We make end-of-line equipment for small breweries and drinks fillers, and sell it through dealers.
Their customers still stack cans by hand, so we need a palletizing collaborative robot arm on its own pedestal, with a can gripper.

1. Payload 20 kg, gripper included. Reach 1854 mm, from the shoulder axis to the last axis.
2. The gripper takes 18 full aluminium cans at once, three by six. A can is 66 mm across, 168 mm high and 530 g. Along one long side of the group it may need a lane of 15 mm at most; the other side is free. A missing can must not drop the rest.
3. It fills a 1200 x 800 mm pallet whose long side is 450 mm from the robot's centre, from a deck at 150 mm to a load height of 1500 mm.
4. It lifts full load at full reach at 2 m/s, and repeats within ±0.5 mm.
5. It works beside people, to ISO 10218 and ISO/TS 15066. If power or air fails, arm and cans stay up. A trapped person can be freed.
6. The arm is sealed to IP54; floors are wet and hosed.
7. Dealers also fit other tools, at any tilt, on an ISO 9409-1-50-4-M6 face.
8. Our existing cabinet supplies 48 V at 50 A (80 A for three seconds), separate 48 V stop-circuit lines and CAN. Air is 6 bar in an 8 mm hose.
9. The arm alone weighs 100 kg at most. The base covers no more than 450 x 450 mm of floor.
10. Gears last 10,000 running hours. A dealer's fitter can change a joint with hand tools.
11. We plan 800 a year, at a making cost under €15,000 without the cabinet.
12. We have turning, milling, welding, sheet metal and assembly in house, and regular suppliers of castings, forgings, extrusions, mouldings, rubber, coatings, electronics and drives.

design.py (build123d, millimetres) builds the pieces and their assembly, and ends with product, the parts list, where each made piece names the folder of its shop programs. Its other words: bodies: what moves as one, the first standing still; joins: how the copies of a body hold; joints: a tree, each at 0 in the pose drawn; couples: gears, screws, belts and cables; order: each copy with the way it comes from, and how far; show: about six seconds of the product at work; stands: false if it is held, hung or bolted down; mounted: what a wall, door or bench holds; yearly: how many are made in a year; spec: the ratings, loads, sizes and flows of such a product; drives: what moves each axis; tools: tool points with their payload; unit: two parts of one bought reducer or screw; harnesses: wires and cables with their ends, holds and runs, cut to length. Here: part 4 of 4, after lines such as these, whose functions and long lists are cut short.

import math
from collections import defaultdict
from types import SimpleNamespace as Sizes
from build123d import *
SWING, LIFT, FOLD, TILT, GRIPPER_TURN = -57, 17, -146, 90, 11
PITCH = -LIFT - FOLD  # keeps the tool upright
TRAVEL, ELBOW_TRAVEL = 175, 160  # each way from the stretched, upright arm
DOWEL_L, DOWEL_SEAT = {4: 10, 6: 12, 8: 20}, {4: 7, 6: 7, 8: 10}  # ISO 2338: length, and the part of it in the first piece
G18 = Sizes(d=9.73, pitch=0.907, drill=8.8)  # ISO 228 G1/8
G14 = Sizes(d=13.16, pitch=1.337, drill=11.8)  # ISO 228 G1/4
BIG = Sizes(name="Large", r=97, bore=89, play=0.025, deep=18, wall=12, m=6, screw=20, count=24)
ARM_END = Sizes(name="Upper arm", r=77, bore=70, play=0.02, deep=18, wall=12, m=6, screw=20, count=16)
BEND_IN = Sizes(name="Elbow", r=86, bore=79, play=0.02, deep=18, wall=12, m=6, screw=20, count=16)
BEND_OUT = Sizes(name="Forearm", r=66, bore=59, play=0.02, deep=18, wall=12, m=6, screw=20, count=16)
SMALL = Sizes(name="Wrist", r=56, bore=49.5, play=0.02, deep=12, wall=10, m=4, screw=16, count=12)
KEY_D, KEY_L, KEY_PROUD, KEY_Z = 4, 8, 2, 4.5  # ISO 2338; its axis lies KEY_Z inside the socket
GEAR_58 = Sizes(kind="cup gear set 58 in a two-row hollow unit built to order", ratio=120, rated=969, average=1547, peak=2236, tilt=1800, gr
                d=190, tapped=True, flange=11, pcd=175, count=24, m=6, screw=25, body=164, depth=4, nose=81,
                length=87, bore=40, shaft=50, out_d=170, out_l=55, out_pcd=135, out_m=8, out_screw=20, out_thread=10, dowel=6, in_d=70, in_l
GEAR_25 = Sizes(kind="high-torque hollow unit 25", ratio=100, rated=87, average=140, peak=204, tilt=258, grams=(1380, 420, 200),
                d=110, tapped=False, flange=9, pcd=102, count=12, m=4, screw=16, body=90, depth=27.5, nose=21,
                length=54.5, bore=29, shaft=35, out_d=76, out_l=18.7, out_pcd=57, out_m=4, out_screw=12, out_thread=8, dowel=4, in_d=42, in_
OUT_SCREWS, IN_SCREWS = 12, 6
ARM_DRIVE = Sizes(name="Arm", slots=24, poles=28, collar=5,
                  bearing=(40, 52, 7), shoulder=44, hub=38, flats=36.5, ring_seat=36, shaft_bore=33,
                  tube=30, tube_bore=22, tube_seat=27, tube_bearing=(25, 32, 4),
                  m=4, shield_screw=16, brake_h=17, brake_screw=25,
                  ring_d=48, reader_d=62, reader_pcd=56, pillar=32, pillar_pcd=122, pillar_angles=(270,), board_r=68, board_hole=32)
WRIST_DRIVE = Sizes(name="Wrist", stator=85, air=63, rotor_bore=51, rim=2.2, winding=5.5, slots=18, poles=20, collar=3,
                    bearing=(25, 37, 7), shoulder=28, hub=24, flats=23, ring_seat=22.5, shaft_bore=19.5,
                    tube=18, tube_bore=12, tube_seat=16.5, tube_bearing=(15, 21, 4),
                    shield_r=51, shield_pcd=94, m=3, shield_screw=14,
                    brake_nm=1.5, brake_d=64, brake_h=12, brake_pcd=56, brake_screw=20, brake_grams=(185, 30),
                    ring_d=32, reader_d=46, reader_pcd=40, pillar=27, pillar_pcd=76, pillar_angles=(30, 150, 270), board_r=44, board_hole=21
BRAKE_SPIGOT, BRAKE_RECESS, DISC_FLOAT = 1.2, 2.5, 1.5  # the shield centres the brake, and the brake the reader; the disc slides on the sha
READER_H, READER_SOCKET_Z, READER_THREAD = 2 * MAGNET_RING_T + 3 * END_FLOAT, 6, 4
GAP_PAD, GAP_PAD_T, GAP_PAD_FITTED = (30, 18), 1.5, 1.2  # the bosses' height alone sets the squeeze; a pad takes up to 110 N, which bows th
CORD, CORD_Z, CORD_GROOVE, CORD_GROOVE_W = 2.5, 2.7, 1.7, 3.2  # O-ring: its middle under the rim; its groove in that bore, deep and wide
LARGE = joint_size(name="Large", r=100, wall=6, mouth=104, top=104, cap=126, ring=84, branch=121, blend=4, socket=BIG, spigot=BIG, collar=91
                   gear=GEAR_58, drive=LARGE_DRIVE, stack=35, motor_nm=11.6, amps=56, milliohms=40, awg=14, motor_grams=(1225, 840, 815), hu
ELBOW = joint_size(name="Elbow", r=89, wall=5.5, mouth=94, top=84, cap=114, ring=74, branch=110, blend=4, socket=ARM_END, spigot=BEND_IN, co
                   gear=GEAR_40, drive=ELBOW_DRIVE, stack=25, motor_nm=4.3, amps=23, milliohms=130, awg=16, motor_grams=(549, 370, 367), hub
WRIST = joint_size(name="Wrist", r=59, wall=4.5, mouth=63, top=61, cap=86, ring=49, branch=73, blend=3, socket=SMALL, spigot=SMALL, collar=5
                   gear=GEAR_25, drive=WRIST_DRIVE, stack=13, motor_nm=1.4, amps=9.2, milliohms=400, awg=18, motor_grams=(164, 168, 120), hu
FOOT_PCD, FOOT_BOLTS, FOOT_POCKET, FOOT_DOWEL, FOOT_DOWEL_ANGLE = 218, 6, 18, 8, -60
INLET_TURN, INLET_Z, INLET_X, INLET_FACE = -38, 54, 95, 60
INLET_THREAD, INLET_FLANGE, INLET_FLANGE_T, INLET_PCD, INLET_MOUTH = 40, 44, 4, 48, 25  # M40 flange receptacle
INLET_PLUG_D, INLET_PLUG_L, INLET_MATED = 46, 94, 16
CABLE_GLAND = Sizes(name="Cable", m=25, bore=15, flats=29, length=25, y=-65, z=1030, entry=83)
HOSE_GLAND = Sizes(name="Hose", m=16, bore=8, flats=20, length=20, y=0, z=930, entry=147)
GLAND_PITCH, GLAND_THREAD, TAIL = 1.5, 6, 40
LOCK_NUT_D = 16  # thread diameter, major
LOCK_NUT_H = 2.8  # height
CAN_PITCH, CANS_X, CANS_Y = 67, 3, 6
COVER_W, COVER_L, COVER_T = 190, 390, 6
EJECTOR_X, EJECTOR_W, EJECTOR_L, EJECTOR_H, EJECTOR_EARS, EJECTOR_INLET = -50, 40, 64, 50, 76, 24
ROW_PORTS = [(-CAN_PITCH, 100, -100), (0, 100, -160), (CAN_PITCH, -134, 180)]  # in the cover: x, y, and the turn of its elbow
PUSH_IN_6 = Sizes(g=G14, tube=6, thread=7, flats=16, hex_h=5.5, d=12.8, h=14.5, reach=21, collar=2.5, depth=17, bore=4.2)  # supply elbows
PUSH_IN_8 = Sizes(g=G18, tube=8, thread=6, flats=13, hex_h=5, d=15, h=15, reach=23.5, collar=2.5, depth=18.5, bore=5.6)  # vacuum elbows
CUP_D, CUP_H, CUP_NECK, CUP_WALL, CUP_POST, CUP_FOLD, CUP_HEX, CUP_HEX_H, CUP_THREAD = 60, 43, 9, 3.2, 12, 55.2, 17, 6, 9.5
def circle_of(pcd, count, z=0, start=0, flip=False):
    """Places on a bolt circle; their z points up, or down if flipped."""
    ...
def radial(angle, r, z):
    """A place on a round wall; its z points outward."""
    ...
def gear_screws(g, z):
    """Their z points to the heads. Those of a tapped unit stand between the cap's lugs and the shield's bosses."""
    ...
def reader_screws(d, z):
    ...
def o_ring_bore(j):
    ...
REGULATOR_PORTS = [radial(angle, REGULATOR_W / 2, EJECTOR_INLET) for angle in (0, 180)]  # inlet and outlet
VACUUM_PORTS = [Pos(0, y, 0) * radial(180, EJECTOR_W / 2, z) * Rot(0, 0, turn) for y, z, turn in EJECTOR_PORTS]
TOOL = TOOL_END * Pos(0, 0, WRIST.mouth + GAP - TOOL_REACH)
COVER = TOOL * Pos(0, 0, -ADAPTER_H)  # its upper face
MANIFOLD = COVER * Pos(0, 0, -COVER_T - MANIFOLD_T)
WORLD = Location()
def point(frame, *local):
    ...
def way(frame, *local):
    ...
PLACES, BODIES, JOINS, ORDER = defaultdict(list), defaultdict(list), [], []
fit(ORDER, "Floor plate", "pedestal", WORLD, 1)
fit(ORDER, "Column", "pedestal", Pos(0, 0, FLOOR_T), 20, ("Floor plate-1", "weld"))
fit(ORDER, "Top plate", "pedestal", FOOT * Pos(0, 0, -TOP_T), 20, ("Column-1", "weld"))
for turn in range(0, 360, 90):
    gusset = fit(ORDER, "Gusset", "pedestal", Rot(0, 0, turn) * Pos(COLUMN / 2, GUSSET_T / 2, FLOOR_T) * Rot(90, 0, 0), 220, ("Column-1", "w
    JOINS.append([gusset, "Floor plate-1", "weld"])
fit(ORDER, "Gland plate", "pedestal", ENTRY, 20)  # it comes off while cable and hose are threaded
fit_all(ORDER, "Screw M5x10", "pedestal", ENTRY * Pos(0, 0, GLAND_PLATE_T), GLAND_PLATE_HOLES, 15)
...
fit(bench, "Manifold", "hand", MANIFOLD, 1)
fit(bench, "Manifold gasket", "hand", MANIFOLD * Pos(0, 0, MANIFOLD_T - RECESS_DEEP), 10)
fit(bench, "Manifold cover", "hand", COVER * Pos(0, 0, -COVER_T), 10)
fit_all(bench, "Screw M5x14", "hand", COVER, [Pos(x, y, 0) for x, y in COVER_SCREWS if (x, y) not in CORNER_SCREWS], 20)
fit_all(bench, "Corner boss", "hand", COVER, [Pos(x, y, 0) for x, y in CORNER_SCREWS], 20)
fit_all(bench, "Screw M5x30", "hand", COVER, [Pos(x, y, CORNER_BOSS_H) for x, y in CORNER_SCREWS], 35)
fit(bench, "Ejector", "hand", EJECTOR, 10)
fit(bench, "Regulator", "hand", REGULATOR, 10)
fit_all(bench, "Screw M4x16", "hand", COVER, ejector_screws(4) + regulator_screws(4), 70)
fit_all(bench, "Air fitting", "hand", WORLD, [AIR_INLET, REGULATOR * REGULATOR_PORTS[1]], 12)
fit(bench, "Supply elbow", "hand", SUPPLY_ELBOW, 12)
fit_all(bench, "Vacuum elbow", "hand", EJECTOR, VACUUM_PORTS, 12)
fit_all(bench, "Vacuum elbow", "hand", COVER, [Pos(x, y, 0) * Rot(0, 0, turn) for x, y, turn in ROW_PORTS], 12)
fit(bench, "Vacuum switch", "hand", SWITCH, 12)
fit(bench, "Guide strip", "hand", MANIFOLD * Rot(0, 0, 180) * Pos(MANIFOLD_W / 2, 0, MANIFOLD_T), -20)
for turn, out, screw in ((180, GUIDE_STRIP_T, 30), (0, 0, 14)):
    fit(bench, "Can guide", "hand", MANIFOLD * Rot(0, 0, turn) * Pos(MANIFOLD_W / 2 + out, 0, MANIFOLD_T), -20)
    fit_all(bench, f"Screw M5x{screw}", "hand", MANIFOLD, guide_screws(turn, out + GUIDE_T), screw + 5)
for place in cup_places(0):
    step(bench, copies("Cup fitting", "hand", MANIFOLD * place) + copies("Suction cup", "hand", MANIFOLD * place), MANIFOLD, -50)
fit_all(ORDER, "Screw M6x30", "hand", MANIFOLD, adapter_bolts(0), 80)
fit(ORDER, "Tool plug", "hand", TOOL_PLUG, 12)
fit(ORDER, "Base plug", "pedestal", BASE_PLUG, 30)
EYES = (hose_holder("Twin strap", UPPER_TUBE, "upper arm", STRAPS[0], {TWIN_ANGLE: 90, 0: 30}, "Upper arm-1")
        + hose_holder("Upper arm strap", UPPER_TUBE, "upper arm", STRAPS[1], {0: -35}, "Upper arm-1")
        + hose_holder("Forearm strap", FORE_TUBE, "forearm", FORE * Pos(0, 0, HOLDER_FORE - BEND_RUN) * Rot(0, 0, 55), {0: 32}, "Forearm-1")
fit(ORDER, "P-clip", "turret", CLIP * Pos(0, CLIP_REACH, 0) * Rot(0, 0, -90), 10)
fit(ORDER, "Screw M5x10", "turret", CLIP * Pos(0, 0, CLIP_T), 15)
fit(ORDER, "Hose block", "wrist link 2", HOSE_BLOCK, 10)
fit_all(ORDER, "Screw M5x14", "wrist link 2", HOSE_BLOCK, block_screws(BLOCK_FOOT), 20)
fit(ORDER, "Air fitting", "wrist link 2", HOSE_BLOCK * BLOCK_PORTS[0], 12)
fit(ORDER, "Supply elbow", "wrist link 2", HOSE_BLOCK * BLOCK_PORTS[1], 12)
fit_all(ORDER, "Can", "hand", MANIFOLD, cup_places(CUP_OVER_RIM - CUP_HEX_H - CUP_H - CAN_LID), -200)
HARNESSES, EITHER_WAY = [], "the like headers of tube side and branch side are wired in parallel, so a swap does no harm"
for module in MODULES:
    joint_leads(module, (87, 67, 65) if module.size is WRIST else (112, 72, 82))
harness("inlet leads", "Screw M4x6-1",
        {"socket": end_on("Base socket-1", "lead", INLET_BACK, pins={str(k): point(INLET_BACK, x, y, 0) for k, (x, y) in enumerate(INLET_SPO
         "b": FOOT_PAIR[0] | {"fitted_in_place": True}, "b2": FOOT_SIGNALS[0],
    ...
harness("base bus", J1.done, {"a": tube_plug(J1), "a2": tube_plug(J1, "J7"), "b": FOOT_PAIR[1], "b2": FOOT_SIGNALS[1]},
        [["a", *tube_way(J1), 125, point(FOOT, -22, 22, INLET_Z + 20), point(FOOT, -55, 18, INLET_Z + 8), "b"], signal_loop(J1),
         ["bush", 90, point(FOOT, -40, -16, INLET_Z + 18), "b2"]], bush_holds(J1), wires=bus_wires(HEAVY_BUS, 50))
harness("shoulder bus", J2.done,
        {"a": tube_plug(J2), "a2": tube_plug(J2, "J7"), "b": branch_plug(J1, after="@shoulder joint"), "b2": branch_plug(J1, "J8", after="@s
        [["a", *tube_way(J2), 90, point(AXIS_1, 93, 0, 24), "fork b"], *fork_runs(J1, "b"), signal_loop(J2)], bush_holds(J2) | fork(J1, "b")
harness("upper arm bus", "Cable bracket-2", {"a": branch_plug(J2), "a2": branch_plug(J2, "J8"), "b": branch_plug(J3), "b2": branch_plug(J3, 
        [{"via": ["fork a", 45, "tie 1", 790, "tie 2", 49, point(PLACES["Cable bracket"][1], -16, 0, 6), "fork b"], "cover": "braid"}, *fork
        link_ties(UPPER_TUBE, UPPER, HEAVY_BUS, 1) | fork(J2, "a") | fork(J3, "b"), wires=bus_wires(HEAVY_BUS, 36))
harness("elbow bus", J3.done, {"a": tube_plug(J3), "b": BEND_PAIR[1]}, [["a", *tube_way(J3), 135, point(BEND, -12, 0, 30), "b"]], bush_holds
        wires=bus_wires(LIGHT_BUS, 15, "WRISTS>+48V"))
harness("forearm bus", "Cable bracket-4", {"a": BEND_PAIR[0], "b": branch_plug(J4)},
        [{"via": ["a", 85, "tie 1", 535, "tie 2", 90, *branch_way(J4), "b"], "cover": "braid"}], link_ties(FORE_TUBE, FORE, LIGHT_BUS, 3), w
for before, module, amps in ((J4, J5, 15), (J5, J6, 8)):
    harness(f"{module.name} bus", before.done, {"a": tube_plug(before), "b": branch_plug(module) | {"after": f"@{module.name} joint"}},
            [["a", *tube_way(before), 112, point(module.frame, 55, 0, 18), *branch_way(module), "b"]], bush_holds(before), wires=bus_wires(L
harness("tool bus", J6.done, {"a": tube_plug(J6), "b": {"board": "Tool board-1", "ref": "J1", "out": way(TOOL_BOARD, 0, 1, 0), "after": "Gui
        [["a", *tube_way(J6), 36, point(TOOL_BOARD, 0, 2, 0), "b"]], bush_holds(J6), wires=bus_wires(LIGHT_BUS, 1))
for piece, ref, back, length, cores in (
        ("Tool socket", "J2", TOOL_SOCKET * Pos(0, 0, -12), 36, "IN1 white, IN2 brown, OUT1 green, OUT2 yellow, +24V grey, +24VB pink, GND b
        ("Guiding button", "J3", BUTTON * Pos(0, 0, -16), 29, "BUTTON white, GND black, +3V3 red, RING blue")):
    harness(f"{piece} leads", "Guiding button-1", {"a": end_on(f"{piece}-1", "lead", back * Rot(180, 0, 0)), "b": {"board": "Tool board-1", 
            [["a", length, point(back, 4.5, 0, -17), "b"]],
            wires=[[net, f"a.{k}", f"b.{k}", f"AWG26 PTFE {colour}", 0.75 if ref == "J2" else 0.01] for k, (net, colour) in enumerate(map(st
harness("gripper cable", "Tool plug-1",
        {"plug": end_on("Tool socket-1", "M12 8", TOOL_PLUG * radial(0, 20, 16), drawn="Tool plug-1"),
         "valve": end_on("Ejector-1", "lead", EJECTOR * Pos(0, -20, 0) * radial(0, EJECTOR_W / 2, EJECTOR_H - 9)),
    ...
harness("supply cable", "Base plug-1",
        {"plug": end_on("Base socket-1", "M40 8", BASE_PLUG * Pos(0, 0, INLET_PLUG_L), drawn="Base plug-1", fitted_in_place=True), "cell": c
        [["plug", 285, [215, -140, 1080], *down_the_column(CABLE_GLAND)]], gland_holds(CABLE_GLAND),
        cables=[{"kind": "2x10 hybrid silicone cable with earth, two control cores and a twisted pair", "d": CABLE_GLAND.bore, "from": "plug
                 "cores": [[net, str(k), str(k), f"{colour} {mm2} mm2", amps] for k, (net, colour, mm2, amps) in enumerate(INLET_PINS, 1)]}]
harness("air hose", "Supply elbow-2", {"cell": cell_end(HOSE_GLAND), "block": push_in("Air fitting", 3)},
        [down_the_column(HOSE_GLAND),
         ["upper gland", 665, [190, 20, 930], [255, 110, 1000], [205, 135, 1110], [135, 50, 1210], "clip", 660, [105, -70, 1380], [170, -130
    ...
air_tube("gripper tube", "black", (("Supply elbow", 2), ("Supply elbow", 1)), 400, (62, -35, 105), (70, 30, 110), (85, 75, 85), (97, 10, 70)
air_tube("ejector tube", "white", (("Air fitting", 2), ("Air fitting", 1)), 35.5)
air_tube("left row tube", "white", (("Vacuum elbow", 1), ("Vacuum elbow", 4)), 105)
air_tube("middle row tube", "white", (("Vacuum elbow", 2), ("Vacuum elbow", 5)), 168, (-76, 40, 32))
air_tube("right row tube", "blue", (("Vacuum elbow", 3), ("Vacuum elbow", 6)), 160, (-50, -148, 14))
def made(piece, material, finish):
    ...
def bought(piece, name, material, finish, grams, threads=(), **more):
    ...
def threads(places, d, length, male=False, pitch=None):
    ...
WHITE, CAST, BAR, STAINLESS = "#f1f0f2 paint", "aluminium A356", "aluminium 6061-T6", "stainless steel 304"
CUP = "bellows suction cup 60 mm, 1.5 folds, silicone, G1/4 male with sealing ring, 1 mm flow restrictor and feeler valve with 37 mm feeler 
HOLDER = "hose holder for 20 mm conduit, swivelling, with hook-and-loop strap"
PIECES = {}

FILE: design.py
for j in (LARGE, ELBOW, WRIST):
    g, d = j.gear, j.drive
    reducer = (f"strain wave reducer, {g.kind}, {g.ratio} to 1, {g.rated} N m at 2000 rpm, {g.average} N m average, peak {g.peak} N m, bore {g.bore}, "
               f"with crossed roller bearing for a tilting moment of {g.tilt} N m")
    motor = f"frameless torque motor {d.stator} x {j.stack}, bore {d.rotor_bore}, {j.motor_nm} N m at {j.amps} A, peak {3 * j.motor_nm:g} N m, 48 V, {j.speed * g.ratio // 6} rpm, {j.milliohms} mOhm between lines"
    brake = f"spring-applied brake {d.brake_nm} N m, 48 V, hollow, bore {d.hub}, {d.brake_d} x {d.brake_h}"
    PIECES |= (made(f"{j.name} housing", CAST, WHITE) | made(f"{j.name} end shield", BAR, "aluminium") | made(f"{j.name} flange", "aluminium 7075-T6", "aluminium")
               | made(f"{j.name} rotor shaft", "alloy steel 42CrMo4", "blackened steel") | made(f"{j.name} cable tube", BAR, "aluminium")
               | made(f"{j.name} cable bush", "silicone", "black rubber") | made(f"{j.name} cap", "PC-ABS", "#f1f0f2 plastic")
               | made(f"{j.name} cap ring", "silicone", "#e8502a plastic") | made(f"{j.name} slide ring", "acetal (POM)", "white plastic")
               | bought(f"{j.name} reducer case", reducer, "alloy steel", "grey steel", g.grams[0], threads(gear_screws(g, g.nose), g.m, j.gear_thread) if g.tapped else ())
               | bought(f"{j.name} reducer output", reducer, "bearing steel", "bright steel", g.grams[1], threads(circle_of(g.out_pcd, OUT_SCREWS, flip=True), g.out_m, g.out_thread))
               | bought(f"{j.name} wave generator", reducer, "alloy steel", "bright steel", g.grams[2],
                        threads(circle_of(g.in_pcd, IN_SCREWS, g.length), g.in_m, g.in_l))
               | bought(f"{j.name} stator", motor, "laminated silicon steel", "steel", j.motor_grams[0])
               | bought(f"{j.name} windings", motor, "copper, potted", "copper", j.motor_grams[1])
               | bought(f"{j.name} rotor", motor, "steel ring with neodymium magnets", "nickel", j.motor_grams[2])
               | bought(f"{j.name} brake", brake, "mild steel S235", "zinc steel", d.brake_grams[0], threads(reader_screws(d, d.brake_h - BRAKE_RECESS), 3, READER_THREAD))
               | bought(f"{j.name} brake disc", brake, "steel hub, disc with linings", "black linings", d.brake_grams[1])
               | bought(f"{j.name} lip seal", f"rotary shaft seal {2 * j.collar:g} x {2 * j.seal_r:g} x {j.seal_w}, nbr, made to size", "rubber", "black rubber", round(j.collar * j.land / 60)))
    PIECES[f"{j.name} cap seal"] = {"bought": f"ORING {o_ring_bore(j):g}x{CORD}"}
for d in (ARM_DRIVE, WRIST_DRIVE):
    bearing, tube_bearing = ("thin section bearing {} x {} x {}, radial, sealed".format(*size) for size in (d.bearing, d.tube_bearing))
    large = d is ARM_DRIVE
    PIECES |= (made(f"{d.name} drive board", "FR4", "green") | made(f"{d.name} encoder cover", BAR, "aluminium")
               | bought(f"{d.name} tube bearing inner ring", tube_bearing, "bearing steel", "ground steel", 3.2 if large else 1.5)
               | bought(f"{d.name} tube bearing outer ring", tube_bearing, "bearing steel", "ground steel", 4 if large else 2)
               | bought(f"{d.name} bearing inner ring", bearing, "bearing steel", "ground steel", 13 if large else 9)
               | bought(f"{d.name} bearing outer ring", bearing, "bearing steel", "ground steel", 19 if large else 13)
               | bought(f"{d.name} wave washer", f"wave spring washer for a {d.bearing[1]} mm bearing bore, 2.5 mm free, 80 N", "spring steel", "blackened steel", 1.5, flexible=True)
               | bought(f"{d.name} motor encoder ring", f"magnetic encoder ring, bore {d.ring_seat}, 17 bit", "steel with a magnetic track", "blackened steel", 24 if large else 12)
               | bought(f"{d.name} output encoder ring", f"magnetic encoder ring, bore {d.tube_seat}, absolute 20 bit", "steel with a magnetic track", "blackened steel", 37 if large else 18)
               | bought(f"{d.name} encoder reader", f"dual magnetic encoder reader {d.reader_d}, two heads a ring, SPI, 3.3 V 80 mA", "sensors in an aluminium ring", "black paint", 22 if large else 16)
               | bought(f"{d.name} pillar", f"male-female hexagon standoff M3 x {d.pillar} + 6, 5.5 across flats, brass", "brass", "brass", round(0.22 * d.pillar, 1),
                        threads([WORLD], 3, 6, True) + threads([Pos(0, 0, d.pillar)], 3, 6)))
for c in (BIG, ARM_END, BEND_IN, BEND_OUT, SMALL):
    PIECES |= made(f"{c.name} band", "silicone", "#e4e3e6 plastic")
for piece in ("Floor plate", "Column", "Top plate", "Gusset", "Gland plate", "Cable bracket"):
    PIECES |= made(piece, STAINLESS, "stainless steel")
for piece in ("Foot", "Elbow bend"):
    PIECES |= made(piece, CAST, WHITE)
for piece in ("Upper arm", "Upper arm root", "Upper arm tip", "Forearm", "Forearm root", "Forearm tip", "Hose block"):
    PIECES |= made(piece, BAR, WHITE)
for piece in ("Tool housing", "Tool flange", "Gripper adapter", "Manifold", "Corner boss", "Heat post"):
    PIECES |= made(piece, BAR, "aluminium")
PIECES |= (made("Tool board", "FR4", "green") | made("Manifold cover", BAR, "#343c58 paint") | made("Manifold gasket", "foam", "black rubber")
           | made("Can guide", "aluminium 5052-H32", "aluminium") | made("Guide strip", BAR, "aluminium") | made("Heat plate", "copper", "tin")
           | bought("Gap pad", "thermal gap pad {} x {} x {}, 6 W/mK, insulating, adhesive on one side".format(*GAP_PAD, GAP_PAD_T), "silicone rubber", "grey rubber", 2.4)
           | bought("Base socket", "M40 flange receptacle with leads, 3 power contacts 70 A, earth and 4 signal", "zinc, nickel plated", "nickel", 170,
                    threads([Pos(0, 0, INLET_MOUTH)], INLET_THREAD, INLET_MATED, True, 1.5))
           | bought("Base plug", "M40 cable plug, 3 power contacts 70 A, earth and 4 signal", "zinc, nickel plated", "nickel", 380,
                    threads([Pos(0, 0, INLET_MATED)], INLET_THREAD, INLET_MATED, pitch=1.5))
           | bought("Socket lock nut", "hex lock nut M16x1.5, 19 across flats, 2.8 high", "brass", "nickel", 3.1, threads([Pos(0, 0, LOCK_NUT_H)], LOCK_NUT_D, LOCK_NUT_H, pitch=1.5))
           | bought("Tool socket", "M12 A panel socket with leads, 8 pins, 30 V, 2 A, M16 x 1.5", "brass, nickel plated", "nickel", 18,
                    threads([WORLD], 16, 12, True, 1.5) + threads([Pos(0, 0, 4)], 12, 9, pitch=1))
           | bought("Tool plug", "M12 A moulded cable plug, angled, 8 pins, 30 V, 2 A", "brass in a moulded jacket", "black plastic", 15, threads([WORLD], 12, 8, True, 1))
           | bought("Guiding button", "piezo push button 12 mm with leads, momentary, ring lit 3.3 V", STAINLESS, "stainless steel", 7, threads([WORLD], 12, 11, True, 0.75))
           | bought("Air fitting", "push-in air fitting G1/4 for 8 mm hose, 10 bar", "brass", "nickel", 29, threads([WORLD], G14.d, 7, True, G14.pitch))
           | bought("Ejector", "vacuum ejector 200 L/min with three G1/8 vacuum ports, silencer, non-return valve and two 24 V 2 W solenoid valves: suction normally open, blow-off normally shut",
                    "PA6-GF30", "#e6e6ec plastic", 220, threads([radial(0, EJECTOR_W / 2, EJECTOR_INLET)], G14.d, 9, pitch=G14.pitch) + threads(VACUUM_PORTS, G18.d, 8, pitch=G18.pitch))
           | bought("Regulator", "miniature air pressure regulator G1/4, 10 bar, set to 4.5 bar, with foot", "PA6-GF30", "black plastic", 70, threads(REGULATOR_PORTS, G14.d, 9, pitch=G14.pitch))
           | bought("Supply elbow", "push-in elbow G1/4, 6 mm tube, swivelling, 10 bar", "brass", "nickel", 21, threads([WORLD], G14.d, PUSH_IN_6.thread, True, G14.pitch))
           | bought("Vacuum elbow", "push-in elbow G1/8, 8 mm tube, swivelling, 10 bar", "brass", "nickel", 14, threads([WORLD], G18.d, PUSH_IN_8.thread, True, G18.pitch))
           | bought("P-clip", "P-clip 8 mm, band 12 wide, rubber-lined steel, M5", "zinc steel", "zinc steel", 6)
           | bought("Vacuum switch", "vacuum switch G1/8, 24 V, PNP", "PA6-GF30", "black plastic", 45, threads([WORLD], G18.d, COVER_T, True, G18.pitch))
           | bought("Cup fitting", CUP, "brass", "nickel", 26, threads([Pos(0, 0, CUP_THREAD)], G14.d, CUP_THREAD, True, G14.pitch))
           | bought("Suction cup", CUP, "silicone rubber", "#1c2c5a plastic", 16)
           | bought("Upper arm strap", HOLDER, "rubber-lined webbing, PA6 saddle", "#d4d6da plastic", 50) | bought("Forearm strap", HOLDER, "rubber-lined webbing, PA6 saddle", "#d4d6da plastic", 42)
           | bought("Twin strap", HOLDER, "rubber-lined webbing, PA6 saddle", "#d4d6da plastic", 65) | bought("Hose eye", HOLDER, "PA6", "dark grey plastic", 10)
           | bought("Can", "drink can 500 mL, full", "aluminium, filled", "#2f8050 paint", 530, prop=True))
for piece in PLACES:
    if piece.startswith(("Screw", "Sunk screw")):
        PIECES[piece] = {"bought": ("ISO4762 " if piece.startswith("Screw") else "ISO10642 ") + piece.split()[-1]}
for g in (CABLE_GLAND, HOSE_GLAND):
    PIECES |= bought(f"{g.name} gland", f"cable gland M{g.m} x {GLAND_PITCH}, IP68, for {g.bore} mm", "brass, nickel plated", "nickel", 3 * g.bore,
                     threads([WORLD], g.m, GLAND_THREAD, True, GLAND_PITCH))
PIECES |= {f"Dowel {FOOT_DOWEL}": {"bought": f"ISO2338 {FOOT_DOWEL}x{DOWEL_L[FOOT_DOWEL]}"}}
for d in (GEAR_25.dowel, GEAR_58.dowel):
    PIECES |= bought(f"Diamond pin {d}", f"diamond locating pin {d} mm, straight, shank p6, hardened", "tool steel", "ground steel", round(0.005 * d * d * DOWEL_L[d], 1))
PIECES |= {"Key pin": {"bought": f"ISO2338 {KEY_D}x{KEY_L}"}}

# each axis: joint, the bodies before and after it, the sense of its axis against the cap's, the angle as drawn, its travel
# These are the bare arm's ranges. With this gripper on, the controller keeps wrist 2 to about half its range, where the gripper clears the arm
AXES = [(J1, "pedestal", "turret", 1, SWING - INLET_TURN, TRAVEL), (J2, "turret", "upper arm", 1, LIFT - 90, TRAVEL), (J3, "upper arm", "forearm", 1, FOLD, ELBOW_TRAVEL),
        (J4, "forearm", "wrist link 1", -1, PITCH, TRAVEL), (J5, "wrist link 1", "wrist link 2", -1, TILT, TRAVEL), (J6, "wrist link 2", "hand", 1, 0, TRAVEL)]

product = {
    "name": "Palletizing collaborative robot arm, 20 kg, on its pedestal with can gripper",
    "yearly": 800,
    "pieces": PIECES,
    "bodies": dict(BODIES),
    "joins": JOINS,
    "joints": [{"name": m.name, "type": "hinge", "on": on, "moves": moves, "at": point(m.frame, 0, 0, m.size.gear.nose / 2 - m.size.mouth), "axis": way(m.frame, 0, 0, sense),
                "range": [-travel - angle, travel - angle]} for m, on, moves, sense, angle, travel in AXES]
    + [{"name": f"{m.name} rotor", "type": "hinge", "on": m.case, "moves": f"{m.name} rotor", "at": point(m.frame, 0, 0, m.size.bearing_z), "axis": way(m.frame)} for m in MODULES],
    "couples": [{"follows": f"{m.name} rotor", "drive": m.name, "ratio": -m.size.gear.ratio * sense * (1 if m.case == on else -1),
                 "between": [m.input, m.output if m.case == on else m.gear], "unit": True}
                for m, on, _, sense, *_ in AXES],
    # Stretched out with 20 kg, the gripper included, the arm asks 880 N m of the shoulder, 300 of the elbow and 46 of wrist 1.
    # Each joint holds this within its rating. A pallet's far corner asks about 650 of the shoulder.
    "drives": [{"joint": m.name, "by": [m.stator, m.rotor], "rated": m.size.rated, "peak": m.size.peak, "speed": m.size.speed, "brake": True} for m in MODULES],
    "tools": [{"on": "Tool flange-1", "at": point(TOOL), "payload_kg": 20}],  # gripper and cans are 16.5 kg of it
    "harnesses": HARNESSES,
    "order": ORDER,
    "show": [{"move": {"shoulder": -4, "elbow": 3, "wrist 1": 1}, "seconds": 0.6},
             {"move": {"shoulder": 28, "elbow": 25, "wrist 1": -53}, "seconds": 1},
             {"move": {"base": -100, "shoulder": 20, "elbow": 55, "wrist 1": -75, "wrist 2": 10, "wrist 3": 175}, "seconds": 1.8},
             {"move": {"shoulder": 10, "elbow": 58, "wrist 1": -68, "wrist 2": 0}, "seconds": 0.7},
             {"move": {"shoulder": 28, "elbow": 35, "wrist 1": -63}, "seconds": 0.7},
             {"move": {"base": 0, "wrist 3": -5}, "seconds": 1.6},
             {"move": {"shoulder": 0, "elbow": 0, "wrist 1": 0, "wrist 3": 0}, "seconds": 1}],
    "stands": False,
    "mounted": ["Floor plate-1"],  # by four M16 floor anchors
    # the arm's 85 kg, and by estimate 70 kg of pedestal, 7 kg of gripper and 9.5 kg of cans
    "spec": {"grams": 171500, "volts": 48, "ip": 54, "mates": [["Tool flange-1", "PCD 50"]],
             # in each row, from behind a cup's restrictor to the elbow that takes the ejector's tube
             "flows": [{"of": "air", "bar": -0.7, "in": point(MANIFOLD, x, (CANS_Y - 1) * CAN_PITCH / 2, -CUP_HEX_H), "out": point(COVER, x, y, 5), "bore": 3} for x, y, _ in ROW_PORTS]},
}
